Survey contractors and university field groups keep asking us for a camera drone that stays up for hours and doesn't need a runway. I'd like a fixed-wing drone in the catalogue that takes off and lands vertically, with a steerable camera under its belly. It has to work from a clearing 5 m square and fly 2.5 hours at 80 km/h with just the camera on. Total payload is up to 2 kg, camera included. Keep it below 19 kg at take-off so two people can lift it. Taken apart, no piece may be longer than 1.5 m, and it has to go together in the field by hand, without tools. Expect showers and 0 to 40 °C. It should take 3 g in a turn and 3 g on a hard landing, and on flat ground the camera must stay 40 mm clear whichever way it points.

Use the battery packs we already stock: 44.4 V, 17.5 Ah, 3 kg, 275 x 56 x 95 mm, with an XT90 socket and a lifting loop on top. The camera comes on the gimbal we resell: 370 g, 12 V, 10 W, four M3 threads on a 32 mm circle. That mounting face is 70 mm above the point the camera turns about, and the camera's corners sweep a radius of 54 mm.

Plan on 120 aircraft a year. We want to list it at about 28,000 euros, so parts and labour should stay under 11,000. We're a machining and plastics shop: nobody here laminates carbon or glass, and we can't pay for moulds that cost five figures each.

**Design reasoning**

## Energy decides the layout

I plan for 16.5 kg at take-off with the full payload, and 14.9 kg with only the camera. Two packs hold 2 × 44.4 × 17.5 = 1,554 Wh.

Hovering at 16.5 kg takes 40.5 N from each of four rotors. With 532 mm propellers the ideal power is 40.5 × √(40.5 / (2 × 1.225 × 0.222)) = 349 W each. At 60% overall efficiency that makes 2.3 kW, or 52 A.

| Layout | At the brief's limits | Verdict |
|---|---|---|
| Multirotor | 0.85 × 1,554 / 2,300 = 34 min | far too short |
| Tilting rotors | no idle drives, but every tilt joint carries full lift and must not fail | too much to prove at 120 a year |
| Tail-sitter | stands over 1.3 m tall with its wing broadside to the wind | poor in a 5 m clearing |
| Four fixed lift rotors, one pusher | carries 1.4 kg of idle lift drives in cruise | chosen |

In cruise, 0.03 m² of drag area plus induced drag make 12.2 N. At 22.2 m/s that is 271 W; at 62% efficiency, plus 38 W of electronics, 475 W. With 15% left in the packs and 135 Wh for take-off, transition and landing, (1,321 − 135) / 475 = 2.5 h. One pack gives little over an hour. Three bring the loaded aircraft to 19.5 kg, over the limit.

## Rotors, wing and tail share the space

The booms run fore and aft at 400 mm from the centreline, with rotors at x = 95 and 875 mm from the nose. Their midpoint, 485, lies close to the balance point near 475, which the packs set from x = 302. The front discs clear the fuselage by about 60 mm and the wing by about 40. The rear discs pass some 25 mm above the wing's trailing edge, which costs a little lift.

The wing spans 2.83 m with 0.6 m², so at 16.5 kg and 80 km/h the lift coefficient is 162 / (302 × 0.6) = 0.89. A tail carried between the booms would tie the two wings together. A V-tail on the fuselage at 45° leaves them separate, and its panels stand more than 100 mm above the rear discs where they overlap in plan. A fin below the tail ends in a shoe and serves as the third leg.

## Taking it apart by hand

A one-piece wing breaks the 1.5 m limit. Each half wing therefore keeps its boom and rotors, and slides on two carbon joiners, 20 and 12 mm across. The rear joiner is 20 mm shorter at each end, so a wing starts on one tube at a time. A latch holds each wing, tail panel and the fin: five in all.

At 3 g each wing lifts 243 N, centred about 600 mm out. At the fuselage's sleeve plates, 60 mm out, that makes 131 N m. The main joiner takes 88% of it by stiffness: 115 N m / 375 mm³ = 306 MPa, which needs a tube with mostly lengthwise fibre.

Aluminium plates with reamed holes set the sleeves' pitch: two in the fuselage and two in each wing. Plug and antenna contact mate as the wing closes; spring contacts do the same for the tail servos.

## Landing and the camera's clearance

The flat belly stands 160 mm up and the camera turns about a point at 106 mm, which leaves 52 mm under its corners. Legs under the booms would send landing loads through the wing joints, so a single bow under the packs carries the feet, 420 mm apart.

If both feet take the whole 3 g, each sees 243 N on a 153 mm lever to the outer screws: 37 N m. There the 6 mm bow is 29 mm wide with two 4.5 mm holes abreast, so 37,200 / 120 mm³ = 310 MPa. Aluminium 7075-T6 yields near 500; 6061 would yield below 300. A 6 mm hardpoint and two keels pass the load to the bulkheads.

## What turns, and with what

| Axis | Needs | Has |
|---|---|---|
| Lift rotor, hover | 500 W at 70% rotor efficiency; 1.1 N m near 4,500 rpm | 1.2 kW; 1.2 N m rated, 2 peak |
| Pusher, cruise | at most 437 W; 0.76 N m near 5,500 rpm | 0.9 N m rated |
| Aileron, 80 km/h | 0.3 × 302 Pa × 0.032 m² × 0.075 m = 0.22 N m | 0.6 N m |
| Ruddervator | 0.15 N m, worked the same way | 0.5 N m |
| Gimbal tilt | 0.17 kg × 9.81 × 0.0085 m = 0.014 N m | 0.05 N m, bought unit |

All five propeller motors drive directly on two ball bearings each. A 25 × 23 mm carbon boom bends F L³ / 3EI = 1.2 mm at the front rotor in hover, taking 100 GPa.

Each flap turns on two 4 mm shoulder screws. The inner one locates it. The outer end has a 3 mm gap, because a 426 mm nylon aileron grows 1.7 mm over 40 K and also varies as printed.

## Making it without laminates or moulds

The cost aim and the missing laminating room settle the skins: sheet formed over a plug. Ribs, spars and stringers then give the stiffness that a laminate would have had.

| Pieces | Material and process | What it asks of the shape |
|---|---|---|
| Fuselage shells, hatches, wing, tail and fin skins | PC-ABS, thermoformed, routed | halves with draft; 1.3 mm fuselage, 0.8 mm skins |
| Tail cone, fairings, tips, flaps, rims, servo frames | PA12, powder printed | thin walls; ways out for powder |
| Bulkheads, keels, decks, most ribs | plywood, laser cut | flat, 3 mm, tabs and slots |
| Sleeve plates, hardpoint, bay frame | 6061-T6, laser cut | holes reamed or tapped in jigs |
| Pods, lids, collars, boom clamps | 6061-T6, milled | few set-ups |
| Firewall, pitot sleeve | 6061-T6, turned | round about one axis |
| Bow | 7075, laser cut, bent soft, then hardened to T6 | constant thickness |
| Hinge eyes; horns | acetal; phenolic laminate, laser cut | flat profiles |
| Light lenses | tinted resin, printed | the resin gives the colour |

Bought: carbon tubes, motors, propellers, controllers, servos, latches, autopilot, computer, radios and sensors. The power and light boards are our own FR4 boards.

## Wiring across joints that come apart

Both packs feed one power board, which has a fuse for each wing and for the pusher. Each wing root has one connector with two 40 A and five 5 A contacts. Wires enter the boom through a slot between its clamps. Each lift controller sits on a finned lid under its motor, with drain holes. Two hoses run from the pitot tube to the airspeed sensor.

## Building and servicing

The bulkheads, keels, tray and lower deck are joined first and bonded into the lower shell. The power board and computer follow, then tail cone, pusher and upper shell; radio, modem and autopilot then go in on their own decks, through the hatch opening. Each wing is built on its tubes over the lower skin, wired, and closed with the upper skin. Flaps are hung on the closed panels; with the pushrod unpinned, two screws free each one again. Plugs in the upper skin cover the boom clamp screws. Packs lift out under a hatch with two thumb screws.

## Check against the brief

| Target | Verdict |
|---|---|
| 5 m clearing | to be tested in wind; it rises vertically |
| 2.5 h at 80 km/h | to be tested; calculated 2.5 h, no margin; regulator losses, servos and lights come on top of the 38 W, so drag or weight must first come down |
| 2 kg payload | to be tested; endurance then falls to about 2.3 h |
| Below 19 kg | met: 16.5 kg |
| Pieces up to 1.5 m | met: fuselage 1.35 m, pitot tube to spinner |
| No tools in the field | met: latches, thumb screws, straps, plugs |
| Showers, 0 to 40 °C | to be tested; hatches have gaskets, but cooling air enters round the gimbal |
| 3 g in a turn | to be tested; I estimate that the upper skin buckles at 3.8 g |
| 3 g landing | to be tested; the bow holds on paper, the bonded plywood behind it needs a drop test |
| Camera 40 mm clear | met: 52 mm |
| Stocked packs and gimbal | met: two packs, four M3 on 32 mm |
| 120 a year | served by plugs, jigs and printing; no moulds |
| Under 11,000 euros | not costed; formed skins, laser-cut frames and bought tubes serve it, but parts and labour must be priced before release |

Four rotors cannot hold the aircraft if one fails, and up to 16.5 kg then falls out of the hover. The autopilot must therefore refuse arming while the control station, which sends its own position by radio, is inside a roped-off circle sized for that fall, or sends no position. The circle may reach well beyond the 5 m clearing and must be empty of people at every take-off and landing. This lock isn't in the model yet, and the circle's radius is still missing: it has to be worked out from the height of the vertical climb, the wind and the push of the three rotors left, and entered before release. Whether crews can keep such a circle empty has to be asked of the buyer.

Trade-offs, the second still open:
- I estimate that the bow yields at a sink rate of 1.25 m/s; the autopilot has to be set to land at 0.5.
- Lifting 1.5 times the weight takes 52 × 1.5^1.5 = 95 A, so each wing plug carries 48 A for seconds on contacts rated at 40. Either the connector's maker confirms that overload, or each wing needs a larger connector.

design.py (build123d, millimetres) builds the pieces and their assembly, and ends with product, the parts list, where each made piece names the folder of its shop programs. Its other words: bodies: what moves as one, the first standing still; joins: how the copies of a body hold; joints: a tree, each at 0 in the pose drawn; loops: pins that close a linkage; order: each copy with the way it comes from, and how far; show: about six seconds of the product at work; carries: the load of its use; yearly: how many are made in a year; spec: the ratings, loads, sizes and flows of such a product; drives: what moves each axis; tools: tool points with their payload; balances: it walks, flies, swims or balances; harnesses: wires and cables with their ends, holds and runs, cut to length. Part 1 of 4:

FILE: design.py
"""Fixed-wing VTOL camera drone: four lift rotors on two booms, a pusher, ailerons, a V-tail and a belly gimbal.

X runs aft from the nose, Y to the right wing, Z up from the floor. Of each pair, copy 1 is the left one.
"""
import math
from bisect import bisect
from collections import namedtuple
from functools import cache

from build123d import *


SIDES = (-1, 1)
BOND = 0.1  # glue line
SEAM = 0.09  # from a skin's edge to the middle of its seam
PLY = 3
LEAD_IN = 0.5
PITCHES = {2: 0.4, 2.5: 0.45, 3: 0.5, 4: 0.7, 6: 1}  # metric coarse threads
SPLIT = 0.4  # groove between the skins at the root of a panel that comes off; inside it the root faces butt
REAMED = 0.03  # play in a reamed hole

# Fuselage lines: x, half width, half width of the flat belly, belly, top, fullness above and below the waist
HULL = [
    (-3, 0, 0, 187, 187, 0.55, 0.55),
    (0, 12, 1, 175, 199, 0.55, 0.55),
    (10, 29, 7, 167, 209, 0.57, 0.59),
    (35, 50, 22, 161.5, 226, 0.62, 0.66),
    (85, 66, 41, 160, 250, 0.68, 0.72),
    (150, 78, 55, 160, 276, 0.69, 0.72),
    (230, 86, 64, 160, 298, 0.69, 0.72),
    (320, 89, 66, 160, 309, 0.69, 0.7),
    (430, 88, 63, 160, 308, 0.68, 0.7),
    (535, 83, 59, 160, 299.5, 0.68, 0.7),
    (610, 77, 53, 166, 292, 0.67, 0.7),
    (700, 68, 45, 174, 283, 0.66, 0.7),
    (850, 52, 29, 186.8, 273, 0.64, 0.7),
    (980, 36, 11, 197.8, 264, 0.59, 0.63),
    (1100, 29, 2, 201, 256, 0.55, 0.55),
    (1238, 25, 1, 201, 251, 0.55, 0.55),
]
LENGTH, NOSE_Z, THRUST_Z, BELLY_Z = 1238, 187, 226, 160
WAIST_SLOPE = (THRUST_Z - NOSE_Z) / LENGTH
WAIST_ANGLE = math.degrees(math.atan(WAIST_SLOPE))
SHELL, SHELL_DRAFT, CONE_X = 1.3, 2, 980
SHELL_ENDS = (0.5, CONE_X - 0.8)
CONE_WALL, CONE_SPIGOT = 1.2, 12

# Hatches: x and half width at the front, x and half width at the rear
BATTERY_HATCH = (148, 63, 457, 63)
AVIONICS_HATCH = (479, 55, 870, 32)
HATCH_CORNER, HATCH_GAP, HATCH_HOLE = 17, 0.6, 6
RIM_THICK, RIM_LAP, RIM_LEDGE, RIM_END, RIM_STEP = 1.6, 6, 5, 12, 2.5
GASKET, GASKET_ROOM, RETAINER = 1.5, 1.1, (8, 0.5)
CLIP_X, CLIP_Y = 838, 37

# Main switch, on top of the nose
SWITCH_X, SWITCH_HOLE, SWITCH_PANEL, SWITCH_TRAVEL, SWITCH_SEAL = 106, 12.2, 2, 1.5, (0.7, 0.52)  # the seal free and squeezed
SWITCH_HEAD, SWITCH_BARREL, SWITCH_BLOCK, SWITCH_BUTTON, SWITCH_NUT, SWITCH_TABS = (14, 1.5), (12, 12), (10, 18), (9, 2.8), (14, 3), (5, 5)  # across and long

# Frames and decks
NOSE_FRAME_X, MAIN_FRAME_X, REAR_FRAME_X, TAIL_FRAME_X = 137, 467.4, 548.6, 828
FLOOR_Z = BELLY_Z + SHELL + BOND
HARDPOINT, HARDPOINT_ARM, HARDPOINT_THICK, NUT_PLATE = (27, 126), (100, 12), 6, 3
KEEL_Y, KEEL_TOP, KEEL_TENON, TRAY_TABS = 60.5, (192, 204), (175, 187), ((165, 190), (410, 435))  # the top at the ends and over the bow
CARRIER_Z, CARRIER_WALL, CARRIER_TENON, CARRIER_WINDOW = (222, 267), 4, 6, (31, 30, 8)
ROOT_WIRES = (512, 241, 25)  # x, z and diameter of their way through the fuselage's side
LEAD_HOLES, LEAD_HOLE = {NOSE_FRAME_X: (59, 209), MAIN_FRAME_X: (72, 219), REAR_FRAME_X: (68, 221)}, 9  # y and z in each bulkhead
LONGERON_X, LONGERON_LAP, LONGERON_WALL, LONGERON_FLANGE = (24, MAIN_FRAME_X, CONE_X - CONE_SPIGOT - 1), 9, 1.2, 6
TRAY_Z, LOWER_DECK_Z, RADIO_DECK_Z = FLOOR_Z + HARDPOINT_THICK, 192, 260.1
TRAY_X, TRAY_HALF, TRAY_TONGUE, DECK_TAB = (95, 448), 57, 40, 25
POST_HIGH, STANDOFF_HIGH = 40, 8
UPPER_DECK_Z, BOARD_Z = LOWER_DECK_Z + PLY + POST_HIGH, LOWER_DECK_Z + PLY + STANDOFF_HIGH
TIE_SLOTS = [(702, 28.5), (794, 23)]
POSTS = [(x, s * y) for x, y in ((690, 30), (806, 21)) for s in SIDES]

# Packs and avionics
PACK, PACK_X, PACK_Y = (275, 56, 95), 302.5, 28.3  # the aircraft balances near x = 475, at 30% of the mean chord
PACK_SOCKET, PACK_PLAY, PACK_HANDLE = (48, 0, 103), 0.5, (40, 26)
STOP_TENON, STOP_TENON_Y = (3, 20), 26
STRAP_X, STRAP = (215, 385), (20, 1.2)
POWER_BOARD, POWER_X, POWER_HOLES = (116, 96, 1.6), 622, (108, 88)
WIRE_PADS = {"pack": (4.4, 14), "XT60": (4.5, 7.2)}  # hole and pitch
PULSES = ["LIFT1", "LIFT2", "AILERON1", "TAIL1", "PUSHER", "TAIL2", "AILERON2", "LIFT4", "LIFT3"]
# The power board's wire pads and sockets: kind, place, turn, and the nets from pin 1. No two JST GH sockets have the same number of ways, so no 5 V lead fits the 12 V one
BOARD_PORTS = {"J1": ("pack", (-49, -12), -90, ["VPACK", "PACK_MINUS"]), "J2": ("pack", (-49, 12), 90, ["VPACK", "PACK_MINUS"]),
               "J3": ("XT60", (-16, -29), 90, ["GND", "VBAT_LEFT"]), "J4": ("XT60", (-16, 29), -90, ["GND", "VBAT_RIGHT"]), "J5": ("XT60", (-16, 3.6), -90, ["GND", "VBAT_PUSHER"]),
               "J6": ("PH", (6, -40), 0, ["LIFT1", "LIFT2", "AILERON1", "+7V4_AILERON1", "+12V_LIGHT1"]),
               "J7": ("PH", (6, 41), 0, ["LIFT3", "LIFT4", "AILERON2", "+7V4_AILERON2", "+12V_LIGHT2"]),
               "J8": ("PH", (24, 39), 0, ["PUSHER", "GND", "TAIL1", "+7V4_TAIL1", "GND", "TAIL2", "+7V4_TAIL2", "GND"]),
               "J9": ("GH", (45, -13), 90, ["+5V_MAIN", "+5V_MAIN", "CURRENT", "VOLTAGE", "GND", "GND"]), "J10": ("GH", (45, 8), 90, [*PULSES, "GND"]),
               "J11": ("GH", (52.5, -27.6), 90, [None] + 3 * ["+12V_COMPUTER"] + 3 * ["GND"]), "J12": ("GH", (53.5, -12), 90, 2 * ["+5V_BACKUP"] + 2 * ["GND"]),
               "J13": ("GH", (-27, 42), 0, ["STOP", "PACK_MINUS"])}
COMPUTER, COMPUTER_X, COMPUTER_HOLES, COMPUTER_FAN = (72, 54, 24), 752, (60, 62), (-18, 0)
AUTOPILOT, AUTOPILOT_X, FOAM = (84, 44, 16), 718, 3
RECEIVER, RECEIVER_X, GROUND_PLANE = (40, 14), 58, (56, 1)  # in the nose: 105 mm from the packs, 290 from their leads, 650 from the computer
RADIO, RADIO_X, MODEM, MODEM_X = (36, 54, 15), 500, (30, 54, 12), 538
AIRSPEED, AIRSPEED_X = (24, 20, 12), 114
PITOT_D, PITOT_BORE, PITOT_OUT, PITOT_IN, PITOT_NIPPLES = 6, 6.1, 55, 22, 3.6
NOSE_SPIGOT, NOSE_CAP, NOSE_DOME = (16.4, 8), (24.6, 0.3), (8, 3, 27)  # diameter and length; the dome's flat, height and radius

# Belly
BAY_X, BAY_RISE, PANEL_THICK = (431, 546), 180, 1.5
GIMBAL_X, GIMBAL_Z, GIMBAL_HOLE = 493, 106, 46  # cooling air comes in round the gimbal
BAY_OPENING = (76, 88, 8)
BAY_SCREWS = [(x, s * 50) for x in (452, 526) for s in SIDES]
DAMPER_PITCH, DAMPER_Z, DAMPER_HIGH, DAMPER_PLATE, DAMPER_NECK, DAMPER_HEAD = 52, 165, 11, 2, 5, (6.6, 1.8)
GIMBAL_TOP, GIMBAL_BOLTS = DAMPER_Z + DAMPER_HIGH - GIMBAL_Z, 32
PAN_DISC = (52.5, 55.5)  # inside the bay plate, clear of the camera's corners at any tilt and roll
CAMERA, CAMERA_CENTRE = (46, 54, 60), (-3, 0, 8)
CAMERA_WINDOWS = [(-9, 25, 24, 11), (12, 26, 9, 9), (-6, 6, 30, 15), (13, -9, 14, 14), (-2, -11, 9, 9), (-15, -10, 10, 10)]  # y, z, wide, high
RADAR_X, RADOME, BEZEL, RADAR_SCREWS = 653, (30, 46), (44, 62), (37, 55)
ESC_X, ESC_WINDOW, ESC_OPENING, ESC_PANEL_X, ESC_PANEL_RISE = 912, (52, 42), (84, 50, 6), (850, 979), 13
ESC_PANEL_SCREWS, ESC_EARS = [(859, -18), (859, 18), (973.5, 0)], 68
AIR_OUTLET = 10  # so much of the window stays open behind the heat sink

# Landing bow: it bears a landing of 3 g at 16.5 kg
BOW_X, BOW_THICK, BOW_WIDE, BOW_FLAT = 300.5, 6, (29, 14), 62
BOW_BENDS, BOW_STRAIGHT = ((36, 38), (478, 21)), 6  # inner radius and angle; a straight follows each
BOW_TOP = BELLY_Z - BOND
BOW_SCREWS = [(x, s * y) for x in (-7.5, 7.5) for y in (43, 57) for s in SIDES]
FOOT_LONG, FOOT_R = 40, 7.5

# Flying surfaces, each in its own frame: x along the chord, y along the span. Pairs are (root, tip), but (x, z) for the spar and (x, y) for the servo; sizes are inside the skin
Panel = namedtuple("Panel", "span lead trail thick above spar flap hinge servo", defaults=(None,) * 3)
SKIN = 0.8
DIHEDRAL, INCIDENCE, VEE = 1, 2, 45
WING_FRAME = Location((398, 0, 239), (DIHEDRAL, INCIDENCE, 0))
TAIL_FRAME = Location((987, 0, THRUST_Z), (VEE, 0, 0))
FIN_FRAME = Location((987, 0, THRUST_Z), (-90, 0, 0))
WING = Panel((122, 1316), (0.8, 24.5), (245, 207), (36, 21), 0.68, (49, 4), (877, 1305), (135.5, 143), (92.5, 1075))
TAIL = Panel((44, 447), (3, 78), (227, 224), (21, 13), 0.5, (86, 0), (68, 441), (160, 160), (120, 242))
FIN = Panel((44, 207), (24, 91), (204, 213), (19, 13), 0.5, (120, 0))
# Tips: y, leading edge, trailing edge, thickness, lift of the leading edge, further lift of the trailing edge
WING_TIP = [(1316.2, 24.5, 207, 21, 0, 0), (1345, 25.5, 206, 20, 1, 1), (1370, 32, 204, 17, 3, 4), (1390, 47, 203, 13, 6, 10),
            (1404, 72, 202, 9, 11, 17), (1411, 120, 200, 5, 22, 17), (1415, 172, 199, 1.5, 37, 8)]
TAIL_TIP = [(447.2, 78, 224, 13, 0, 0), (465, 86, 224, 12, 0, 0), (480, 105, 224, 9, 0, 0), (489, 136, 224, 5, 0, 0), (492, 170, 224, 1.5, 0, 0)]
FIN_SHOE = [(207.2, 91, 213, 13, 0, 0), (216, 94, 214, 14, 0, 0), (223, 99, 215, 12, 0, 0), (THRUST_Z, 106, 215, 7, 0, 0)]
ROOT_FAIRING = [(52, -22, 292, 70, -5, 0), (72, -14, 266, 60, -4, 0), (88, -6, 252, 47, -2, 0), (104, -1, 247, 39, -0.5, 0), (WING.span[0] - SPLIT, 0.8, 245, 36, 0, 0)]
FLAP_END_GAP, FLAP_GROOVE, FLAP_WALL, THRUST_BOSS = 0.8, 7, 1.1, (10, 0.45)
FLAP_GROWTH = 2.2  # more gap at a flap's outer end: 3 mm takes 1.3 of the printer's scatter and 40 K of warming
# A flap turns on two shoulder screws, in eyes that are screwed into its nose; the inner one locates it, the outer one lets it grow
PIVOT_D, PIVOT_LONG, PIVOT_HEAD, PIVOT_THREAD, PIVOT_NECK, PIVOT_SEAT = 4, (12, 16), (7, 3), (3, 7), (2.2, 1.5), 4
HINGE_BLOCK, EYE_D, EYE_SHANK, EYE_IN, EYE_SCREW = (14, 8, 6), 7.4, (18, 6, 5), 4.8, (13, 4.7)
FLAP_HORN_WALL, FLAP_BLOCK, FLAP_DRAIN = 3.5, (20, 17.5), (25, 4)
NOSE_LAP, NOSE_WALL, NOSE_SPLICE = 0.05, 1, 715  # a strip backs each leading edge's seam over this share of the chord
# Carbon stringers under the wing's upper skin keep it from buckling to 3.8 g: side and bore, and their shares of the chord
STRINGER, LONG_STRINGERS, SHORT_STRINGERS = (4, 3), (0.22, 0.41), (0.55, 0.7)
WEB, WEB_AHEAD = 2, 3  # the web that closes a flap's bay, and its distance from the flap's nose
WING_SPAR, TAIL_SPAR, TAIL_PIN = (16, 13, 122.5, 1116), (8, 6, 10, 304), (5, 26, 66)  # diameters, then from and to
FIN_SPAR, TAIL_SLEEVE = (8, 6, 10, 220), (10, 8.05, 9, 43.8)
TAIL_PIN_X, FIN_PIN_X = (147, 140), 70  # left and right differ, so that each tail panel fits only its own side
WING_RIBS = {"root": 123.5, "sleeve": 250, "inner boom": 377.8, "outer boom": 422.2, "stop": 427, "inner panel": 538, "middle": 650, "outer panel": 762,
             "inner hinge": 874.7, "aileron": 955, "servo": 1112, "outer hinge": 1307.3}
STRINGER_START = WING_RIBS["root"] + PLY / 2 + 2 * BOND
LONG_STRINGER, SHORT_STRINGER = 880, 747.5
TAIL_RIBS = {"inner": 180, "outer": 300, "hinge": 443.3}
ROOT_BLOCK_END, ROOT_WALL, SHOE_SPIGOT = TAIL.flap[0] - FLAP_END_GAP, 3, 7
TAIL_LATCH_X, FIN_LATCH_X, LATCH_SCREWS = 79, 110, (-4.4, 15)
WING_LATCH_X, LATCH_BLOCK = 118, (14, 18, 6)  # on top of the wing's root
CONTACT_X, CONTACT, CONTACT_PITCH = 113, (14, 5, 6), 4  # three spring contacts at each tail root
DSUB_AT, DSUB_HOLES, DSUB_CUTOUT, DSUB_FLANGE, DSUB_MATED = (113.6, 8.5), 33.3, (26.5, 10.6), (39.1, 12.5, 1), 6.7  # D-sub shell size A (7W2)
SOCKET_SEAT = WING.span[0] - DSUB_MATED - 2 * DSUB_FLANGE[2]
DSUB_BACK, DSUB_PINS = 5, {"A1": (-8.4, 0), "A2": (8.4, 0), "1": (-1.4, 1.4), "2": (1.4, 1.4), "3": (-2.8, -1.4), "4": (0, -1.4), "5": (2.8, -1.4)}
COAX_HOLE, COAX_BACK = (114, -4.5, 6), 8  # blind-mate SMP pair
ANTENNA_AT, ANTENNA_SCREWS, ANTENNA_FEED = (103, 168), (-30, 30), 11
LENS_CUT = ((28, 1344), (74, 1400), 6.5)  # ends of the lens's joint in plan, and the lamp's height
LIGHT_BOARD = (24, 8, 1)

# Wing joiners: x, z, tube and sleeve diameters
Joiner = namedtuple("Joiner", "x z d sleeve")
MAIN_JOINER, REAR_JOINER = Joiner(480, 249, 20, 22), Joiner(540, 245.5, 12, 14)
JOINERS = (MAIN_JOINER, REAR_JOINER)
CENTRE_SLEEVE, WING_SLEEVE, JOINER_HALF = 121, (122.2, 425), 424.9
REAR_JOINER_HALF, SLEEVE_FLARE = JOINER_HALF - 20, 0.7  # the rear joiner is shorter, so that a wing starts on one tube at a time
JOINER_STOP = (REAR_JOINER.d, REAR_JOINER.d - 2, REAR_JOINER_HALF + BOND, WING_SLEEVE[1])  # an offcut lines the rest of its sleeve, under the boom's saddle

# Servo station, in its own frame: z = 0 is under the cover, and z points into the panel
COVER, COVER_THICK, COVER_SCREWS = (54, 56), 1.2, (42, 46)
SERVO_FRAME, SERVO_WINDOW = (50, 52, 3), (51.2, 53.2, 3.5)
SERVO_FLANGE = (44, 66, 3.4)
SERVO_CASE, SERVO_AXIS, SERVO_FACE, SERVO_OFFSET = (30, 10, 30), (5, 7), 9, -7
SERVO_LUGS = [(SERVO_AXIS[0] + SERVO_OFFSET + s * 18.5, -3) for s in SIDES]
ARM_Y, ARM_LONG, LEVER_THICK, CLEVIS_PIN = 14, 13.5, 2, 1.5
SERVO_SOCKET = (8.4, 5.7, 4.7)  # JST PA, three pins
HORN_PIN, HORN_FOOT = (10, -9), (8, 24, 6)
CLEVIS_LONG, CLEVIS_FORK, PUSHROD = 18, 8, 2.5
WING_ROD, TAIL_ROD = 30, 25

# Booms and lift drives
BOOM_Y, BOOM_Z, BOOM_D, BOOM_BORE, ROTOR_X = 400, 223, 25, 23, (95, 875)
BOOM_SLOT = (512, 34, 16)  # x, length and width of the opening for the wires
# Boom fairing: x, radius, slope of the flanks, half width and height above the boom's axis where it meets the wing
BOOM_FAIRING = [(401, 14.2, 6, 18, 22), (425, 15.2, 24, 27, 15), (460, 15.6, 37, 33, 12), (510, 15.6, 37, 34, 11.5), (560, 15.6, 37, 33, 13), (600, 15, 25, 27, 14.5), (632, 14.2, 10, 19, 15)]
SADDLE_WIDE, SADDLE_WALL, SADDLE_Z, CAP_LONG, CAP_SCREW_Y, CAP_WALL = 40, 2.3, (9.5, 17), 8, 16, 1.5
KEY_HOLE, KEY_PLUG = 6.4, (9, 0.8)  # in the upper skin, over each screw of a boom's clamps, and its plug's head
POD_D, POD_HIGH, POD_WALL, POD_TOP, POD_NECK, POD_CENTRE_HOLE = 66, 30, 2, 3, 38, 12
SOCKET_D, SOCKET_X, SOCKET_PASSAGE, SOCKET_SLIT, SOCKET_PIN_X, SOCKET_PIN, SOCKET_PLAY = 29, (36, 78), 20, (2, 56), 48, 2, 0.05
LID_THICK, LID_CHAMFER, LID_CIRCLE, LID_TAP, LIFT_ESC_SCREWS = 2, 1, 58, (6, 7.5), 12
LID_FINS, LID_GROOVES, LID_GROOVE, LID_WELL = (50, 2.5), (13, 17.5, 22), 3, 20
LID_DRAINS = 56  # circle of two holes that let rain out of the pod
PHASE_SLOT = (20, 16, 7)  # x, length and width
COLLAR_D, COLLAR_LONG, COLLAR_EAR, COLLAR_SCREW_Z, COLLAR_X = 34, 8, (12, 23.5), 19.5, (61, 73)
LIFT_ESC, LIFT_POSTS, LIFT_POSTS_X = (46, 9), (6, 18, 14), -12  # all its wires come from the boom's side, so that it swings out of the pod
Motor = namedtuple("Motor", "d high stator slots poles shaft bearing bolts bolt")
LIFT = Motor(56, 28, 50, 24, 28, 5, (13, 4), 25, 3)  # bearings 695
PUSHER = Motor(50, 32, 42, 12, 14, 6, (15, 5), 30, 4)  # bearings 696
MOTOR_BASE, PROP_SCREWS, PROP_PLATE = 5, 12, 2
# Blades: radius, leading edge ahead of the blade's axis, chord, pitch angle, thickness
LIFT_BLADE = [(9, 8, 16, 0, 4.8), (30, 9, 19, 8, 5), (55, 12, 39, 20, 4.5), (88, 14, 50, 20, 3.6), (130, 14, 46, 15, 2.8),
              (190, 11, 35, 11, 2), (240, 7, 23, 9, 1.3), (260, 4, 15, 8, 0.9), (266, -1, 6, 8, 0.5)]
PUSHER_BLADE = [(7, 7, 14, 0, 8), (28, 9, 20, 34, 6), (60, 13, 31, 39, 4.5), (100, 14, 34, 26, 3.4), (150, 10, 26, 18, 2.2), (190, 4, 14, 14, 1.2), (203, -1, 5, 13, 0.5)]
LIFT_HUB, PUSHER_HUB, PUSHER_POSE = (27, 6), (24, 10), -13
FIREWALL_THICK, FIREWALL_SPIGOT, FIREWALL_BORE, FIREWALL_HOLE, FIREWALL_SCREW_Z, FIREWALL_PORT = 3, (44, 12), 38, 10, -7, (12.5, 12)

CUT = Mode.SUBTRACT
ON_BASE = (Align.CENTER, Align.CENTER, Align.MIN)


# ---------------------------------------------------------------- features and frames

def block(x0, x1, y0, y1, z0, z1, mode=Mode.ADD):
    add(Solid.make_box(x1 - x0, y1 - y0, z1 - z0, Plane((x0, y0, z0))), mode=mode)


def round_bar(start, end, d, mode=Mode.ADD, frame=Location()):
    way = Vector(end) - Vector(start)
    add(frame * Solid.make_cylinder(d / 2, way.length, Plane(start, z_dir=way)), mode=mode)


def upright(spots, d, z0, z1, mode=Mode.ADD, frame=Location()):
    """Bosses or holes along z at each (x, y)."""
    add([frame * Solid.make_cylinder(d / 2, z1 - z0, Plane((x, y, z0))) for x, y in spots], mode=mode)


def pad(size, corner, z0, z1, at=(0, 0), mode=Mode.ADD, frame=Location()):
    """A rectangle with round corners, from z0 to z1."""
    with BuildSketch(Plane(frame * Pos(*at, z0))) as outline:
        RectangleRounded(*size[:2], corner)
    extrude(outline.sketch, z1 - z0, mode=mode)


def corners(pitch, at=(0, 0)):
    return [(at[0] + i * pitch[0] / 2, at[1] + j * pitch[1] / 2) for i in SIDES for j in SIDES]


def on_circle(d, count, first=0):
    return [(d / 2 * math.cos(a), d / 2 * math.sin(a)) for a in (math.radians(first + 360 * k / count) for k in range(count))]


def spot(frame, x=0, y=0, z=0):
    return (frame * Pos(x, y, z)).position


def way(frame, x, y, z):
    return (spot(frame, x, y, z) - frame.position).normalized()


def sided(frame, side):
    """A frame of the right side, or its twin on the left."""
    flip = lambda v: Vector(v.X, side * v.Y, v.Z)
    return Plane(flip(frame.position), flip(way(frame, 1, 0, 0)), flip(way(frame, 0, 0, 1))).location


def left_of(piece):
    return mirror(piece, Plane.XZ)


def between(values, ends, at):
    return values[0] + (values[1] - values[0]) * (at - ends[0]) / (ends[1] - ends[0])


def fair(places, values, at):
    """A smooth curve through the values that never overshoots them."""
    k = min(max(bisect(places, at) - 1, 0), len(places) - 2)
    rate = lambda i: (values[i + 1] - values[i]) / (places[i + 1] - places[i])
    mean = lambda p, q: 2 * p * q / (p + q) if p * q > 0 else 0
    p, q = mean(rate(max(k - 1, 0)), rate(k)), mean(rate(k), rate(min(k + 1, len(places) - 2)))
    step = places[k + 1] - places[k]
    t = (at - places[k]) / step
    return (1 - t) ** 2 * ((1 + 2 * t) * values[k] + t * step * p) + t * t * ((3 - 2 * t) * values[k + 1] + (t - 1) * step * q)


def faired(rows):
    """The rows, and one more between each two."""
    places = range(len(rows))
    return [tuple(fair(places, column, k / 2) for column in zip(*rows)) for k in range(2 * len(rows) - 1)]


def eased(count):
    """Shares from 0 to 1, closer together at both ends."""
    return [k / count - 0.1 * math.sin(math.tau * k / count) for k in range(count + 1)]


def tip_rows(rows):
    return [tuple(fair(range(len(rows)), column, (len(rows) - 1) * share) for column in zip(*rows)) for share in eased(24)]


def closed(*runs):
    """A wire of runs of edges, each joined to the next by a line."""
    return Wire([edge for run, after in zip(runs, runs[1:] + runs[:1]) for edge in (*run, Edge.make_line(run[-1] @ 1, after[0] @ 0))])


# ---------------------------------------------------------------- fuselage lines

def hull_line(x, column):
    root = lambda v: math.sqrt(max(v - HULL[0][0], 0))
    return fair([root(row[0]) for row in HULL], [row[column] for row in HULL], root(x))


def waist(x):
    return NOSE_Z + WAIST_SLOPE * x


def square_to_waist(x, z):
    """The plan, tipped about that point to lie parallel to the waist: shells are trimmed square to their rims."""
    return Pos(x, 0, z) * Rot(0, -WAIST_ANGLE, 0) * Pos(-x, 0, 0)


def shell_end(x):
    return Plane((x, 0, waist(x)), (0, 1, 0), (1, 0, WAIST_SLOPE))


def hull_quarter(x, side, inset=0, gap=0):
    """Control points (y, z) of the right quarter above (side 1) or below the waist, from the waist on, so far inside the skin."""
    def inward(column, sign):
        turns = [math.radians(a) for a in range(-88, 89, 4)]
        return sign * (min if inset > 0 else max)(sign * hull_line(x + inset * math.sin(a), column) - inset * math.cos(a) for a in turns)

    half, rim = inward(1, 1), waist(x) + side * gap
    flat, crown, full = (0, inward(4, 1), hull_line(x, 5)) if side > 0 else (hull_line(x, 2), inward(3, -1), hull_line(x, 6))
    rise = full * (crown - waist(x))
    return [(half, rim), (half - abs(rise) * math.tan(math.radians(SHELL_DRAFT)), waist(x) + rise), (flat + full * (half - flat), crown), (flat, crown)]


def hull_half(x, side, inset=0, gap=0):
    """Edges of that half of the section, from left to right."""
    quarter = hull_quarter(x, side, inset, gap)
    flat, crown = quarter[-1]
    belly = [Edge.make_line((x, -flat, crown), (x, flat, crown))] if flat else []
    return [Edge.make_bezier(*[(x, -y, z) for y, z in quarter]), *belly, Edge.make_bezier(*[(x, y, z) for y, z in reversed(quarter)])]


def lining(x, y=None, z=None):
    """The point (y, z) one glue line inside the shell: on the belly at that y, or on the right side at that z."""
    quarter = hull_quarter(x, 1 if z and z > waist(x) else -1, SHELL + BOND)
    at = lambda t: [sum(math.comb(3, k) * t ** k * (1 - t) ** (3 - k) * point[i] for k, point in enumerate(quarter)) for i in (0, 1)]
    t = 0.5
    for k in range(2, 30):
        short = abs(at(t)[1] - waist(x)) < abs(z - waist(x)) if z else at(t)[0] > y
        t += (1 if short else -1) / 2 ** k
    return tuple(at(t))


def stations(x0, x1):
    a, b = math.sqrt(x0 - HULL[0][0]), math.sqrt(x1 - HULL[0][0])
    return [(a + (b - a) * share) ** 2 + HULL[0][0] for share in eased(max(math.ceil((b - a) / 0.6), 2))]


def hull_section(x, inset):
    return Wire(hull_half(x, 1, inset) + hull_half(x, -1, inset))


@cache
def hull(x0, x1, inset=0):
    return Solid.make_loft([hull_section(x, inset) for x in stations(x0, x1)])


@cache
def hull_sheet(x0, x1, side, outer, inner):
    """The upper or lower half of the layer between two insets."""
    def section(x):
        a, b = hull_half(x, side, outer, SEAM), hull_half(x, side, inner, SEAM)
        return Wire([*a, Edge.make_line(a[-1] @ 1, b[-1] @ 1), *b, Edge.make_line(b[0] @ 0, a[0] @ 0)])

    return Solid.make_loft([section(x) for x in stations(x0, x1)])


def on_hull(x, side):
    """A frame on the top (side 1) or belly line, with z out of the skin."""
    column = 4 if side > 0 else 3
    slope = (hull_line(x + 1, column) - hull_line(x - 1, column)) / 2
    return Plane((x, 0, hull_line(x, column)), (1, 0, slope), (-side * slope, 0, side)).location


def on_shoulder(x, y):
    """A frame on the upper right skin, with z out of it."""
    def at(x, y):
        edge = hull_half(x, 1)[-1]
        return min((edge @ (k / 400) for k in range(401)), key=lambda p: abs(p.Y - y))

    along = at(x + 10, y) - at(x - 10, y)
    return Plane(at(x, y), along, along.cross(at(x, y + 2) - at(x, y - 2))).location


# ---------------------------------------------------------------- aerofoils

def panel_row(panel, y):
    return (y, *(between(pair, panel.span, y) for pair in (panel.lead, panel.trail, panel.thick)), 0, 0)


def foil_point(row, above, side, u, out):
    """A point of a four-digit aerofoil at the share u of its chord, on the upper (side 1) or lower face, moved outward by out."""
    y, lead, trail, thick, lift, rise = row
    high = thick * (above if side > 0 else 1 - above)

    def face(s):
        shape = 2.969 * s - 1.26 * s ** 2 - 3.516 * s ** 4 + 2.843 * s ** 6 - 1.036 * s ** 8
        return Vector(lead + s * s * (trail - lead), y, lift + rise * s * s + side * (high * shape + BOND * s * s))

    s = math.sqrt(u)
    if out < -BOND:  # a room inside keeps a round nose
        return face(s) + Vector(-1.8 * (1 - s) ** 4, 0, side * math.tanh(5 * s)) * out
    along = (face(s + 1e-5) - face(s - 1e-5)).normalized()
    return face(s) + Vector(-along.Z, 0, along.X) * side * out


def foil_edge(row, above, side, out, start=0, end=1, gap=0):
    a, b = math.sqrt(start), math.sqrt(end)
    points = [foil_point(row, above, side, (a + (b - a) * k / 16) ** 2, out) for k in range(17)]
    points[0] += Vector(0, 0, side * gap)
    return Edge.make_spline(points, parameters=list(range(17)))


def foil_end(row, above, out, least):
    """The share of the chord at which the section has thinned to least."""
    depth = lambda u: (foil_point(row, above, 1, u, out) - foil_point(row, above, -1, u, out)).Z
    return next(u for u in (1 - k / 400 for k in range(300)) if depth(u) >= least)


def foil(row, above, out, least=0):
    upper, lower = (foil_edge(row, above, side, out, end=foil_end(row, above, out, least)) for side in (1, -1))
    return Wire([upper, Edge.make_line(upper @ 1, lower @ 1), lower])


def panel_body(panel, y0, y1, out, least=0):
    return Solid.make_loft([foil(panel_row(panel, y), panel.above, out, least) for y in (y0, y1)], ruled=True)


def foil_loft(rows, above, out, least=0, ruled=False):
    return Solid.make_loft([foil(row, above, out, least) for row in rows], ruled)


def chord_share(panel, x, y):
    return between((0, 1), panel_row(panel, y)[1:3], x)


def skin_point(panel, x, y, side, out=SKIN):
    return foil_point(panel_row(panel, y), panel.above, side, chord_share(panel, x, y), out)


def on_skin(panel, x, y, side, out):
    """A frame that touches the upper (side 1) or lower face, so far outside the skin's inner face, with z upward."""
    at = lambda dx, dy: skin_point(panel, x + dx, y + dy, side, out)
    along = at(1, 0) - at(-1, 0)
    return Plane(at(0, 0), along, along.cross(at(0, 1) - at(0, -1))).location


def under(panel, x, y, off=BOND):
    """A frame that touches the lower skin, with z into the panel."""
    return on_skin(panel, x, y, -1, SKIN + off)


def stringer_frame(share, y):
    """On a stringer's axis, with z outboard along it."""
    def seat(y):
        return on_skin(WING, between(panel_row(WING, y)[1:3], (0, 1), share), y, 1, 0) * Pos(0, 0, -BOND - STRINGER[0] / 2)

    along = seat(y + 100).position - seat(y).position
    return Plane(seat(y).position, along.cross(way(seat(y), 0, 0, 1)), along).location


def hinge_point(panel, y):
    """The hinge's axis at y, and the radius of the flap's nose there."""
    upper, lower = (skin_point(panel, between(panel.hinge, panel.flap, y), y, side) for side in (1, -1))
    return (upper + lower) / 2, (upper - lower).length / 2


def hinge_frame(panel, y):
    """A frame on the hinge, with y along it."""
    a, b = (hinge_point(panel, end)[0] for end in panel.flap)
    up = Vector(1, 0, 0).cross(b - a)
    return Plane(a + (b - a) * between((0, 1), panel.flap, y), (b - a).cross(up), up).location


def servo_station(panel):
    touch, along = under(panel, *panel.servo, 0.5), way(hinge_frame(panel, panel.servo[1]), 0, 1, 0)
    aft = along.cross(way(touch, 0, 0, 1))
    return Plane(touch.position, aft, aft.cross(along)).location


def horn_frame(panel):
    """Under the hinge, on the flap's lower face, in the plane of the servo's arm."""
    hinge = hinge_frame(panel, panel.servo[1])
    arm = (hinge.inverse() * servo_station(panel) * Pos(0, ARM_Y, 0)).position
    return hinge * Pos(0, arm.Y, -hinge_point(panel, panel.servo[1] + ARM_Y)[1])


def pushrod_frame(panel):
    """A frame at the arm's pin with x toward the horn's pin, and the distance between the pins."""
    station = servo_station(panel)
    a, b = spot(station, SERVO_AXIS[0], ARM_Y, SERVO_AXIS[1] - ARM_LONG), spot(horn_frame(panel), HORN_PIN[0], 0, HORN_PIN[1])
    return Plane(a, b - a, (b - a).cross(way(station, 0, 1, 0))).location, (b - a).length


def latch_frame(panel, x):
    """On the lower skin at the root's joint, with z out of the skin."""
    return under(panel, x, panel.span[0], 2 * BOND) * Rot(0, 180, 0)


def wing_latch_frame():
    return on_skin(WING, WING_LATCH_X, WING.span[0], 1, SKIN + 2 * BOND)


def lens_frame():
    """On the joint between wing tip and lens, with z into the lens."""
    a, b = (Vector(*end, LENS_CUT[2]) for end in LENS_CUT[:2])
    return Plane((a + b) / 2, b - a, Vector(0, 0, 1).cross(b - a)).location


def in_wing(x, y, z):
    return (WING_FRAME.inverse() * Pos(x, y, z)).position


# ---------------------------------------------------------------- fuselage

def hatch_outline(hatch, grow=0, ends=None):
    """The hatch in plan, grown at its sides and at its ends."""
    x0, w0, x1, w1 = hatch
    ends = grow if ends is None else ends
    with BuildSketch(Plane(square_to_waist((x0 + x1) / 2, (hull_line(x0, 4) + hull_line(x1, 4)) / 2)).offset(-90)) as outline:
        Polygon((x0 - ends, -w0 - grow), (x1 + ends, -w1 - grow), (x1 + ends, w1 + grow), (x0 - ends, w0 + grow), align=None)
        fillet(outline.vertices(), HATCH_CORNER + grow)
    return outline.sketch


def hatch_screws(hatch):
    return [on_hull(x, 1) for x in (hatch[0] + RIM_END / 2 + 0.5, hatch[2] - RIM_END / 2 - 0.5)]


def root_holes():
    """x, z and diameter of the holes in the fuselage's side: two sleeves and the wires."""
    return [*((j.x, j.z, j.sleeve + 0.5) for j in JOINERS), ROOT_WIRES]


def panel_screws():
    return [on_hull(x, -1) * Pos(0, y, 0) for x, y in ESC_PANEL_SCREWS]


def belly_holes():
    """x, y and diameter of the screw holes in the belly."""
    sloped = [spot(on_hull(RADAR_X, -1), *p) for p in corners(RADAR_SCREWS)] + [seat.position for seat in panel_screws()]
    return [(BOW_X + x, y, 4.5) for x, y in BOW_SCREWS] + [(x, y, 3.4) for x, y in BAY_SCREWS] + [(p.X, p.Y, 3.4) for p in sloped]


def belly_windows():
    """The openings in the belly, each drawn a little below it."""
    windows = [(GIMBAL_X, *BAY_OPENING), (RADAR_X, RADOME[0] + 2, RADOME[1] + 2, 3.5), (ESC_X, *ESC_OPENING)]
    return [square_to_waist(x, hull_line(x, 3)) * Pos(x, 0, -10) * RectangleRounded(*size) for x, *size in windows]


def half_shell(side):
    return hull_sheet(0, CONE_X, side, 0, SHELL).split(shell_end(SHELL_ENDS[0])).split(shell_end(SHELL_ENDS[1]), Keep.BOTTOM)


def make_upper_shell():
    with BuildPart() as shell:
        add(half_shell(1))
        for hatch in (BATTERY_HATCH, AVIONICS_HATCH):
            extrude(hatch_outline(hatch), 150, mode=CUT)
        for x, z, d in root_holes():
            round_bar((x, -100, z), (x, 100, z), d, CUT)
        for side in SIDES:
            upright([(0, 0)], 2.6, -4, 2, CUT, sided(on_shoulder(CLIP_X, CLIP_Y), side))
        upright([(0, 0)], SWITCH_HOLE, -4, 2, CUT, on_hull(SWITCH_X, 1))
    return shell.part


def make_lower_shell():
    windows = belly_windows()
    with BuildPart() as shell:
        add(half_shell(-1))
        for window in windows:
            extrude(window, 40, mode=CUT)
        with BuildSketch():
            for x, y, d in belly_holes():
                with Locations((x, y)):
                    Circle(d / 2)
        extrude(amount=THRUST_Z, mode=CUT)
    return shell.part


def hatch_lid(hatch):
    with BuildPart() as lid:
        add(hull_sheet(0, CONE_X, 1, 0, SHELL))
        extrude(hatch_outline(hatch, -HATCH_GAP), 150, mode=Mode.INTERSECT)
        upright([(seat.position.X, 0) for seat in hatch_screws(hatch)], HATCH_HOLE, THRUST_Z, 400, CUT)
    return lid.part


def hatch_band(hatch, insets, outside, inside):
    """A layer under the top of the hull, between two outlines of the hatch."""
    with BuildPart() as band:
        add(hull_sheet(0, CONE_X, 1, *insets))
        extrude(hatch_outline(hatch, *outside), 150, mode=Mode.INTERSECT)
        extrude(hatch_outline(hatch, *inside), 150, mode=CUT)
    return band.part


def hatch_rim(hatch, clips=()):
    """Its lap is bonded under the shell; its ledge lies lower, for the gasket."""
    lap, ledge = SHELL + 2 * SEAM, SHELL + GASKET_ROOM
    with BuildPart() as rim:
        add(hatch_band(hatch, (lap, lap + RIM_THICK), [RIM_LAP], [0]))
        add(hatch_band(hatch, (ledge, ledge + RIM_THICK), [RIM_STEP], [-RIM_LEDGE, -RIM_END]))
        for seat in hatch_screws(hatch):
            upright([(0, 0)], 10, -10, -ledge - 0.6, frame=seat)
            upright([(0, 0)], 5, -11, 0, CUT, seat)  # heat-set insert M4
        for seat in clips:
            upright([(0, 0)], 5.5, -7.5, -ledge - 0.2, frame=seat)
            upright([(0, 0)], 1.7, -8, 0, CUT, seat)
    return rim.part


def hatch_gasket(hatch):
    """Foam tape on the ledge, drawn unsqueezed."""
    ledge = SHELL + GASKET_ROOM
    with BuildPart() as gasket:
        add(hatch_band(hatch, (ledge - GASKET, ledge - BOND / 2), [-HATCH_GAP - BOND], [BOND - RIM_LEDGE, BOND - RIM_END]))
        for seat in hatch_screws(hatch):
            upright([(0, 0)], RETAINER[0] + 0.4, -4, 0, CUT, seat)
    return gasket.part


def make_battery_hatch():
    return hatch_lid(BATTERY_HATCH)


def make_avionics_hatch():
    return hatch_lid(AVIONICS_HATCH)


def make_battery_rim():
    return hatch_rim(BATTERY_HATCH)


def make_avionics_rim():
    return hatch_rim(AVIONICS_HATCH, [sided(on_shoulder(CLIP_X, CLIP_Y), side) for side in SIDES])


def make_hatch_clip():
    """Holds down the edge of the avionics hatch; with its screw slackened, a quarter turn frees the hatch."""
    with BuildPart() as clip:
        with BuildSketch():
            SlotOverall(16, 9, rotation=90)
        extrude(amount=3.5)
        fillet(clip.edges().group_by(Axis.Z)[-1], 1.2)
        upright([(0, 0)], 4.8, 1.8, 4, CUT)
        upright([(0, 0)], 2.5, 0, 4, CUT)
    return clip.part


def firewall_frame():
    """On the end of the tail cone, with z aft and x down."""
    return Location((LENGTH, 0, THRUST_Z), (0, 90, 0))


def firewall_screws():
    seat = hull_line(LENGTH + FIREWALL_SCREW_Z, 1) - 0.3
    return [firewall_frame() * Rot(0, 0, turn) * Pos(seat, 0, FIREWALL_SCREW_Z) * Rot(0, 90, 0) for turn in (60, 180, 300)]


def tail_roots():
    """Panel, frame and locating pin's x of the left and right tail panels and the fin."""
    return [(TAIL, sided(TAIL_FRAME, -1) * Rot(180, 0, 0), TAIL_PIN_X[0]), (TAIL, TAIL_FRAME, TAIL_PIN_X[1]), (FIN, FIN_FRAME, FIN_PIN_X)]


def latches():
    """Of the left and right tail panels, the fin, and the left and right wings."""
    pair = lambda frame: [sided(frame, side) * Rot(0, 0, 90 - 90 * side) for side in SIDES]
    return [*pair(TAIL_FRAME * latch_frame(TAIL, TAIL_LATCH_X)), FIN_FRAME * latch_frame(FIN, FIN_LATCH_X), *pair(WING_FRAME * wing_latch_frame())]


def make_tail_cone():
    face = TAIL.span[0] - SPLIT
    with BuildPart() as cone:
        add(hull(CONE_X - 4, LENGTH).split(shell_end(SHELL_ENDS[1] + 2 * BOND)))
        add(hull(CONE_X - CONE_SPIGOT, CONE_X + 2, SHELL + BOND))
        add([frame * panel_body(panel, 20, face, SKIN) for panel, frame, _ in tail_roots()])
        add([frame * panel_body(panel, face - 1, panel.span[0], -BOND, 1.5) for panel, frame, _ in tail_roots()])  # the panels butt on these lands
        add(hull(CONE_X - CONE_SPIGOT - 1, CONE_X + 6, SHELL + 1.6), mode=CUT)
        add(hull(CONE_X + 3, LENGTH - FIREWALL_SPIGOT[1] - 2, CONE_WALL), mode=CUT)
        add([frame * panel_body(panel, 21, face - ROOT_WALL, SKIN - CONE_WALL, 1.5) for panel, frame, _ in tail_roots()], mode=CUT)
        for panel, frame, pin_x in tail_roots():
            round_bar((panel.spar[0], TAIL_SLEEVE[2] - 1.3, 0), (panel.spar[0], face - 1, 0), TAIL_SLEEVE[0] + 3.2, frame=frame)
            round_bar((pin_x, TAIL_PIN[1] - 2.5, 0), (pin_x, face - 1, 0), TAIL_PIN[0] + 4, frame=frame)
        for x in (spot(TAIL_FRAME, TAIL.spar[0]).X, spot(FIN_FRAME, FIN.spar[0]).X):  # webs carry the spars' sockets
            add(hull(x - 1, x + 1, CONE_WALL / 2))
            round_bar((x - 2, 0, THRUST_Z + (15 if x > 1090 else -12)), (x + 2, 0, THRUST_Z + (15 if x > 1090 else -12)), 20, CUT)
        for latch in latches()[:3]:
            upright([(0, LATCH_SCREWS[0])], 6, -6, -1, frame=latch)
            upright([(0, LATCH_SCREWS[0])], 1.7, -6.5, 0, CUT, latch)
        for panel, frame, pin_x in tail_roots():
            for x, d, floor in ((panel.spar[0], TAIL_SLEEVE[0], TAIL_SLEEVE[2] - BOND), (pin_x, TAIL_PIN[0], TAIL_PIN[1] - 1)):
                with Locations(frame * Pos(x, panel.span[0], 0) * Rot(-90, 0, 0)):
                    CounterSinkHole(d / 2 + BOND, d / 2 + 0.8, panel.span[0] - floor, 90)
            if panel is TAIL:
                pad((CONTACT[0] + 2 * BOND, CONTACT[2] + 2 * BOND), 0.3, -ROOT_WALL - 1, 1, mode=CUT, frame=frame * Pos(CONTACT_X, face, 0) * Rot(-90, 0, 0))
        upright([(0, 0)], 7, -7, -2, frame=panel_screws()[2])
        upright([(0, 0)], 1.7, -9, 0, CUT, panel_screws()[2])
        upright([(0, 0)], FIREWALL_SPIGOT[0] + 2 * BOND, -FIREWALL_SPIGOT[1] - 3, 1, CUT, firewall_frame())
        with Locations(firewall_screws()):
            CounterSinkHole(1.7, 3.4, 5, 90)
    return cone.part


@cache
def make_right_root_fairing():
    face, back, latch = ROOT_FAIRING[-1][0], WING_FRAME.inverse(), wing_latch_frame()
    rows, seat = faired(ROOT_FAIRING), Location((DSUB_AT[0], SOCKET_SEAT, DSUB_AT[1]), (-90, 0, 0))
    with BuildPart() as fairing:
        add(foil_loft(rows, WING.above, SKIN))
        add(panel_body(WING, face - 1, WING.span[0], -BOND, 2.5))  # the root rib butts on this land
        add(foil_loft(rows, WING.above, SKIN - CONE_WALL, 1.5).split(Plane.XZ.offset(ROOT_WALL - face)), mode=CUT)
        for joiner in JOINERS:
            round_bar((joiner.x, 60, joiner.z), (joiner.x, face - 1, joiner.z), joiner.sleeve + 2.6, frame=back)
        add(back * hull(340, 730, -1.5 * BOND), mode=CUT)
        pad((DSUB_FLANGE[0] + 3, DSUB_FLANGE[1] + 3), 2, -2, face - 1 - SOCKET_SEAT, frame=seat)  # well for the socket
        upright(on_circle(DSUB_HOLES, 2), 5.6, -6, 0, frame=seat)
        pad((10, 10), 2, -6, -0.45, (0, -6), frame=latch)
        for joiner in JOINERS:
            round_bar((joiner.x, 55, joiner.z), (joiner.x, face + 2, joiner.z), joiner.sleeve + 3 * BOND, CUT, back)
        pad((DSUB_FLANGE[0] + 0.6, DSUB_FLANGE[1] + 0.6), 1, 0, 12, mode=CUT, frame=seat)
        upright(on_circle(DSUB_HOLES, 2), 1.7, -7, 0, CUT, seat)
        pad(DSUB_CUTOUT, 2, -3, 1, mode=CUT, frame=seat)
        round_bar((COAX_HOLE[0], face - ROOT_WALL - 1, COAX_HOLE[1]), (COAX_HOLE[0], face + 1, COAX_HOLE[1]), COAX_HOLE[2], CUT)
        pad((7, 11), 1, -BOND, 2, (0, -4.2), CUT, latch)  # the keeper's seat
        upright([(0, LATCH_SCREWS[0])], 1.7, -6.5, 0, CUT, latch)
    return fairing.part


def make_left_root_fairing():
    return left_of(make_right_root_fairing())


def longeron_section(x, grow=0):
    """Corners (y, z) on the right: a band across the shells' seam, and a flange at its top."""
    outside = [lining(x, z=waist(x) + k * (LONGERON_LAP + grow) / 2) for k in range(-2, 3)]
    (y, top), under_flange = outside[-1], outside[-1][1] - LONGERON_WALL - 2 * grow
    inside = [(y - LONGERON_FLANGE, top), (y - LONGERON_FLANGE, under_flange), (y - LONGERON_WALL, under_flange), *[(y - LONGERON_WALL, z) for y, z in outside[3::-1]]]
    return [(y + 10 * grow, z) for y, z in outside] + [(y - grow, z) for y, z in inside]


@cache
def longeron(x0, x1):
    """Both shells lap on it; it lies in notches of the bulkheads."""
    return Solid.make_loft([Wire.make_polygon([(x, y, z) for y, z in longeron_section(x)]) for x in stations(x0 + BOND, x1 - BOND)])


def make_right_front_longeron():
    return longeron(*LONGERON_X[:2])


def make_left_front_longeron():
    return left_of(make_right_front_longeron())


def make_right_rear_longeron():
    return longeron(*LONGERON_X[1:])


def make_left_rear_longeron():
    return left_of(make_right_rear_longeron())


def carrier_tenon(joiner):
    return [joiner.z + side * (joiner.sleeve / 2 + CARRIER_WALL) for side in SIDES]


def bulkhead(x, windows, top=None, mortises=()):
    """Flat: its x is the aircraft's y, its y the aircraft's z. Windows: width, sill, head, corner radius. Mortises for keels and wing carriers: sill, head."""
    section = min((Face(hull_section(x + s * PLY / 2, SHELL + BOND)) for s in SIDES), key=lambda f: f.area)
    with BuildPart() as frame:
        with BuildSketch():
            add(Plane.YZ.offset(section.center().X).to_local_coords(section))
            for wide, sill, head, corner in windows:
                with Locations((0, (sill + head) / 2)):
                    RectangleRounded(wide, head - sill, corner, mode=CUT)
            for side in SIDES:
                Polygon(*[(side * y, z) for y, z in longeron_section(section.center().X, 1.5 * BOND)[::side]], align=None, mode=CUT)
                for sill, head in mortises:
                    with Locations((side * KEEL_Y, (sill + head) / 2)):
                        Rectangle(PLY + 2 * BOND, head - sill + 2 * BOND, mode=CUT)
                if x in LEAD_HOLES:
                    with Locations((side * LEAD_HOLES[x][0], LEAD_HOLES[x][1])):
                        Circle(LEAD_HOLE / 2, mode=CUT)
            if top:
                with Locations((0, top + 50)):
                    Rectangle(200, 100, mode=CUT)
        extrude(amount=PLY, dir=(0, 0, 1))
    return frame.part


def make_nose_bulkhead():
    return bulkhead(NOSE_FRAME_X, [(100, TRAY_Z, 238, 8)], mortises=[KEEL_TENON])


def make_main_bulkhead():
    """Its legs stand on the bay frame."""
    return bulkhead(MAIN_FRAME_X, [(100, 140, 234, 14), (112.4, 140, FLOOR_Z + PLY + BOND, BOND), (70, RADIO_DECK_Z, 288, 8)], mortises=[KEEL_TENON, carrier_tenon(MAIN_JOINER)])


def make_rear_bulkhead():
    return bulkhead(REAR_FRAME_X, [(104, LOWER_DECK_Z, 236, 10), (80, 170, 184, 6), (74, RADIO_DECK_Z, 290, 2)], 270, [carrier_tenon(REAR_JOINER)])


def make_tail_bulkhead():
    return bulkhead(TAIL_FRAME_X, [(70, LOWER_DECK_Z, 232, 8)], 242)


def make_keel():
    """Stands beside the packs, and carries the tray and the landing bow's hardpoint to the nose and main bulkheads."""
    front, rear, (sill, head) = NOSE_FRAME_X + PLY / 2 + BOND, MAIN_FRAME_X - PLY / 2 - BOND, KEEL_TENON
    belly = [(x, lining(x, y=KEEL_Y + PLY / 2)[1]) for x in (between((front, rear), (0, 8), k) for k in range(9))]
    crown = [(BOW_X - side * HARDPOINT_ARM[0] / 2, KEEL_TOP[1]) for side in SIDES]
    with BuildPart() as keel:
        with BuildSketch(Plane.XZ):
            Polygon(*belly, (rear, sill), (rear + PLY, sill), (rear + PLY, head), (rear, head), (rear, KEEL_TOP[0]), *crown,
                    (front, KEEL_TOP[0]), (front, head), (front - PLY, head), (front - PLY, sill), (front, sill), align=None)
            with Locations((BOW_X, FLOOR_Z)):
                Rectangle(HARDPOINT_ARM[0] + 2 * BOND, 2 * (HARDPOINT_THICK + BOND), mode=CUT)
            for x0, x1 in TRAY_TABS:
                with Locations(((x0 + x1) / 2, TRAY_Z + PLY / 2)):
                    Rectangle(x1 - x0 + 2 * BOND, PLY + 2 * BOND, mode=CUT)
        extrude(amount=PLY / 2, both=True)
    return keel.part

def make_wing_carrier():
    """Closes round both centre sleeves and sets their pitch and the wing's incidence; the main and rear bulkheads hang on its tenons."""
    front, rear = MAIN_FRAME_X + PLY / 2 + BOND, REAR_FRAME_X - PLY / 2 - BOND
    (a, b), (c, d), (low, high) = carrier_tenon(MAIN_JOINER), carrier_tenon(REAR_JOINER), CARRIER_Z
    with BuildPart() as carrier:
        with BuildSketch(Plane.XZ):
            Polygon((front, low), (rear, low), (rear, c), (rear + CARRIER_TENON, c), (rear + CARRIER_TENON, d), (rear, d), (rear, high),
                    (front, high), (front, b), (front - CARRIER_TENON, b), (front - CARRIER_TENON, a), (front, a), align=None)
            with Locations((ROOT_WIRES[0], ROOT_WIRES[1] + 2)):
                RectangleRounded(*CARRIER_WINDOW, mode=CUT)
            for joiner in JOINERS:
                with Locations((joiner.x, joiner.z)):
                    Circle((joiner.sleeve + REAMED) / 2, mode=CUT)
        extrude(amount=PLY / 2, both=True)
    return carrier.part


def make_ground_plane():
    """Lies across the longerons in the nose, under the GNSS receiver."""
    places = [k * GROUND_PLANE[0] / 4 for k in range(-2, 3)]
    edge = [(x, lining(RECEIVER_X + x, z=waist(RECEIVER_X + x) + LONGERON_LAP + GROUND_PLANE[1])[0] - 1) for x in places]
    with BuildPart() as plate:
        with BuildSketch():
            Polygon(*[(x, -y) for x, y in edge], *reversed(edge), align=None)
        extrude(amount=GROUND_PLANE[1])
    return plate.part


def deck(half_outline, windows=(), holes=()):
    """half_outline: (x, half width) from front to rear. Windows: x, y, length, width. Holes: places and diameter."""
    with BuildPart() as plate:
        with BuildSketch():
            Polygon(*[(x, -y) for x, y in half_outline], *reversed(half_outline), align=None)
            for x, y, long, wide in windows:
                with Locations((x, y)):
                    RectangleRounded(long, wide, min(long, wide) / 4, mode=CUT)
            for spots, d in holes:
                with Locations(spots):
                    Circle(d / 2, mode=CUT)
        extrude(amount=PLY)
    return plate.part


def make_battery_tray():
    shoulder = NOSE_FRAME_X + PLY / 2
    mortises = corners((PACK[0] + 2 * PACK_PLAY + STOP_TENON[0], 2 * STOP_TENON_Y), (PACK_X, 0))
    tabs = [corner for x0, x1 in TRAY_TABS for corner in ((x0, TRAY_HALF), (x0, KEEL_Y + PLY / 2), (x1, KEEL_Y + PLY / 2), (x1, TRAY_HALF))]
    return deck([(TRAY_X[0], 20), (shoulder - 10, TRAY_TONGUE), (shoulder, TRAY_TONGUE), (shoulder, TRAY_HALF), *tabs, (TRAY_X[1], TRAY_HALF)],
                [(x, s * PACK_Y, 92, 30) for x in (226, 375) for s in SIDES] + [(x, y, STOP_TENON[0] + 0.4, STOP_TENON[1] + 0.4) for x, y in mortises])


def make_tray_bearer():
    return deck([(TRAY_X[1] - 10, 44), (TRAY_X[1], 44)])


def make_lower_deck():
    front, rear = REAR_FRAME_X + PLY / 2, TAIL_FRAME_X - PLY / 2
    return deck([(front - PLY, DECK_TAB), (front, DECK_TAB), (front, 54), (690, 52), (rear, 38), (rear, DECK_TAB), (rear + PLY, DECK_TAB)],
                [(POWER_X - 8, 0, 90, 68), (COMPUTER_X + 6, 0, 60, 40), (692, 0, 24, 36)],
                [(board_standoffs() + POSTS, 3.4)])


def board_standoffs():
    return corners(POWER_HOLES, (POWER_X, 0)) + corners(COMPUTER_HOLES, (COMPUTER_X, 0))


def make_upper_deck():
    return deck([(672, 37), (812, 28)], [(AUTOPILOT_X, 0, 50, 20), (782, 0, 32, 26), *[(x, y, 6, 3) for x, y in TIE_SLOTS]], [(POSTS, 3.4)])


def make_radio_deck():
    front = MAIN_FRAME_X + PLY / 2 + BOND
    return deck([(front - PLY, DECK_TAB), (front, DECK_TAB), (front, 34), (REAR_FRAME_X + 7, 34)], [(RADIO_X, 0, 16, 30), (MODEM_X - 3, 0, 12, 30)])


def make_nut_plate():
    with BuildPart() as plate:
        pad((10, 10), 2, 0, NUT_PLATE)
        upright([(0, 0)], 2.5, 0, NUT_PLATE, CUT)  # tapped M2.5
    return plate.part


def make_latch_block():
    """Bonded to the root rib and under the upper skin; the wing's latch screws into it."""
    with BuildPart() as nut:
        pad(LATCH_BLOCK, 1, -LATCH_BLOCK[2], 0, (0, PLY + 2 * BOND + LATCH_BLOCK[1] / 2))
        upright([(0, LATCH_SCREWS[1])], 1.7, -LATCH_BLOCK[2], 0, CUT)
    return nut.part


def make_pack_stop():
    """An angle with gussets, and tenons through the tray; the packs bear on its face at x = 0."""
    with BuildPart() as stop:
        block(0, 2, -40, 40, 0, 18)
        block(0, 7.5, -40, 40, 0, 2)
        with BuildSketch(*[Plane.XZ.offset(y) for y in (-39, -13, 13, 39)]):
            Polygon((2, 2), (7.5, 2), (2, 18), align=None)
        extrude(amount=1, both=True)
        for side in SIDES:
            pad(STOP_TENON, 1, 0.2 - PLY, 1, (STOP_TENON[0] / 2, side * STOP_TENON_Y))
    return stop.part


def make_hardpoint():
    """Its arms lie in the keels' notches, and take the moment of a landing with drift."""
    with BuildPart() as plate:
        with BuildSketch() as plan:
            Rectangle(*HARDPOINT)
            with GridLocations(0, HARDPOINT[1] - HARDPOINT_ARM[1], 1, 2):
                Rectangle(*HARDPOINT_ARM)
            fillet(plan.vertices(), 3)
            RectangleRounded(17, 70, 5, mode=CUT)
            with Locations(BOW_SCREWS):
                Circle(2, mode=CUT)  # tapped M4
        extrude(amount=HARDPOINT_THICK)
    return plate.part


def make_bay_frame():
    with BuildPart() as frame:
        with BuildSketch():
            with Locations(((TRAY_X[1] - 11 + 532) / 2, 0)):
                RectangleRounded(532 - TRAY_X[1] + 11, 112, 4)
            with Locations((GIMBAL_X + 20, 0)):
                RectangleRounded(BAY_OPENING[0] + 40, *BAY_OPENING[1:], mode=CUT)
            with Locations(BAY_SCREWS):
                Circle(1.5, mode=CUT)  # tapped M3
        extrude(amount=PLY)
    return frame.part


def belly_panel(x0, x1, edge0, edge1):
    """A plate that wraps round the belly's corners, up to the heights edge0 and edge1."""
    with BuildPart() as panel:
        add(hull_sheet(0, CONE_X, -1, -BOND - PANEL_THICK, -BOND))
        with BuildSketch(Plane.XZ) as side:
            Polygon((x0, 140), (x1, 140), (x1, edge1), (x0, edge0), align=None)
            fillet(side.vertices(), 7)
        extrude(amount=120, both=True, mode=Mode.INTERSECT)
    return panel.part


def make_bay_plate():
    dampers = corners((DAMPER_PITCH, DAMPER_PITCH), (GIMBAL_X, 0))
    with BuildPart() as plate:
        add(belly_panel(*BAY_X, BAY_RISE - 4, BAY_RISE + 2))
        pad((BAY_OPENING[0] - 2, BAY_OPENING[1] - 2), BAY_OPENING[2] - 1, BELLY_Z - 1, DAMPER_Z, (GIMBAL_X, 0))  # a stiff rim locates it in the opening
        pad((BAY_OPENING[0] - 6, BAY_OPENING[1] - 6), BAY_OPENING[2] - 3, BELLY_Z + 1, DAMPER_Z, (GIMBAL_X, 0), CUT)
        upright(dampers, 11, BELLY_Z, DAMPER_Z)
        upright(dampers, DAMPER_NECK, DAMPER_Z - DAMPER_PLATE, DAMPER_Z, CUT)
        upright(dampers, DAMPER_HEAD[0] + 1, DAMPER_Z - DAMPER_PLATE - DAMPER_HEAD[1] - 1, DAMPER_Z - DAMPER_PLATE, CUT)  # the dampers' heads catch here
        upright([(GIMBAL_X, 0)], GIMBAL_HOLE, 150, DAMPER_Z, CUT)
        upright(BAY_SCREWS, 3.4, 150, DAMPER_Z, CUT)
    return plate.part


def make_damper_plate():
    with BuildPart() as plate:
        with BuildSketch():
            RectangleRounded(DAMPER_PITCH + 12, DAMPER_PITCH + 12, 6)
            RectangleRounded(12, 18, 3, mode=CUT)
            with GridLocations(DAMPER_PITCH, DAMPER_PITCH, 2, 2):
                Circle(DAMPER_NECK / 2, mode=CUT)
            with Locations(on_circle(GIMBAL_BOLTS, 4, 45)):
                Circle(1.7, mode=CUT)
        extrude(amount=DAMPER_PLATE)
    return plate.part


def make_controller_panel():
    seat, ears = on_hull(ESC_X, -1), [(s * ESC_EARS / 2, 0) for s in SIDES]
    with BuildPart() as panel:
        add(belly_panel(*ESC_PANEL_X, *(hull_line(x, 3) + ESC_PANEL_RISE for x in ESC_PANEL_X)))
        upright(ears, 7, -5, 1, frame=seat)
        upright(ears, 1.7, -5, 0.5, CUT, seat)
        pad((ESC_WINDOW[0] + 0.8, ESC_WINDOW[1] + 0.8), 1.5, -4, 4, mode=CUT, frame=seat)
        for hole in panel_screws():
            upright([(0, 0)], 2.9, -2, 4, CUT, hole)
            upright([(0, 0)], 5.4, PANEL_THICK, 4, CUT, hole)
    return panel.part
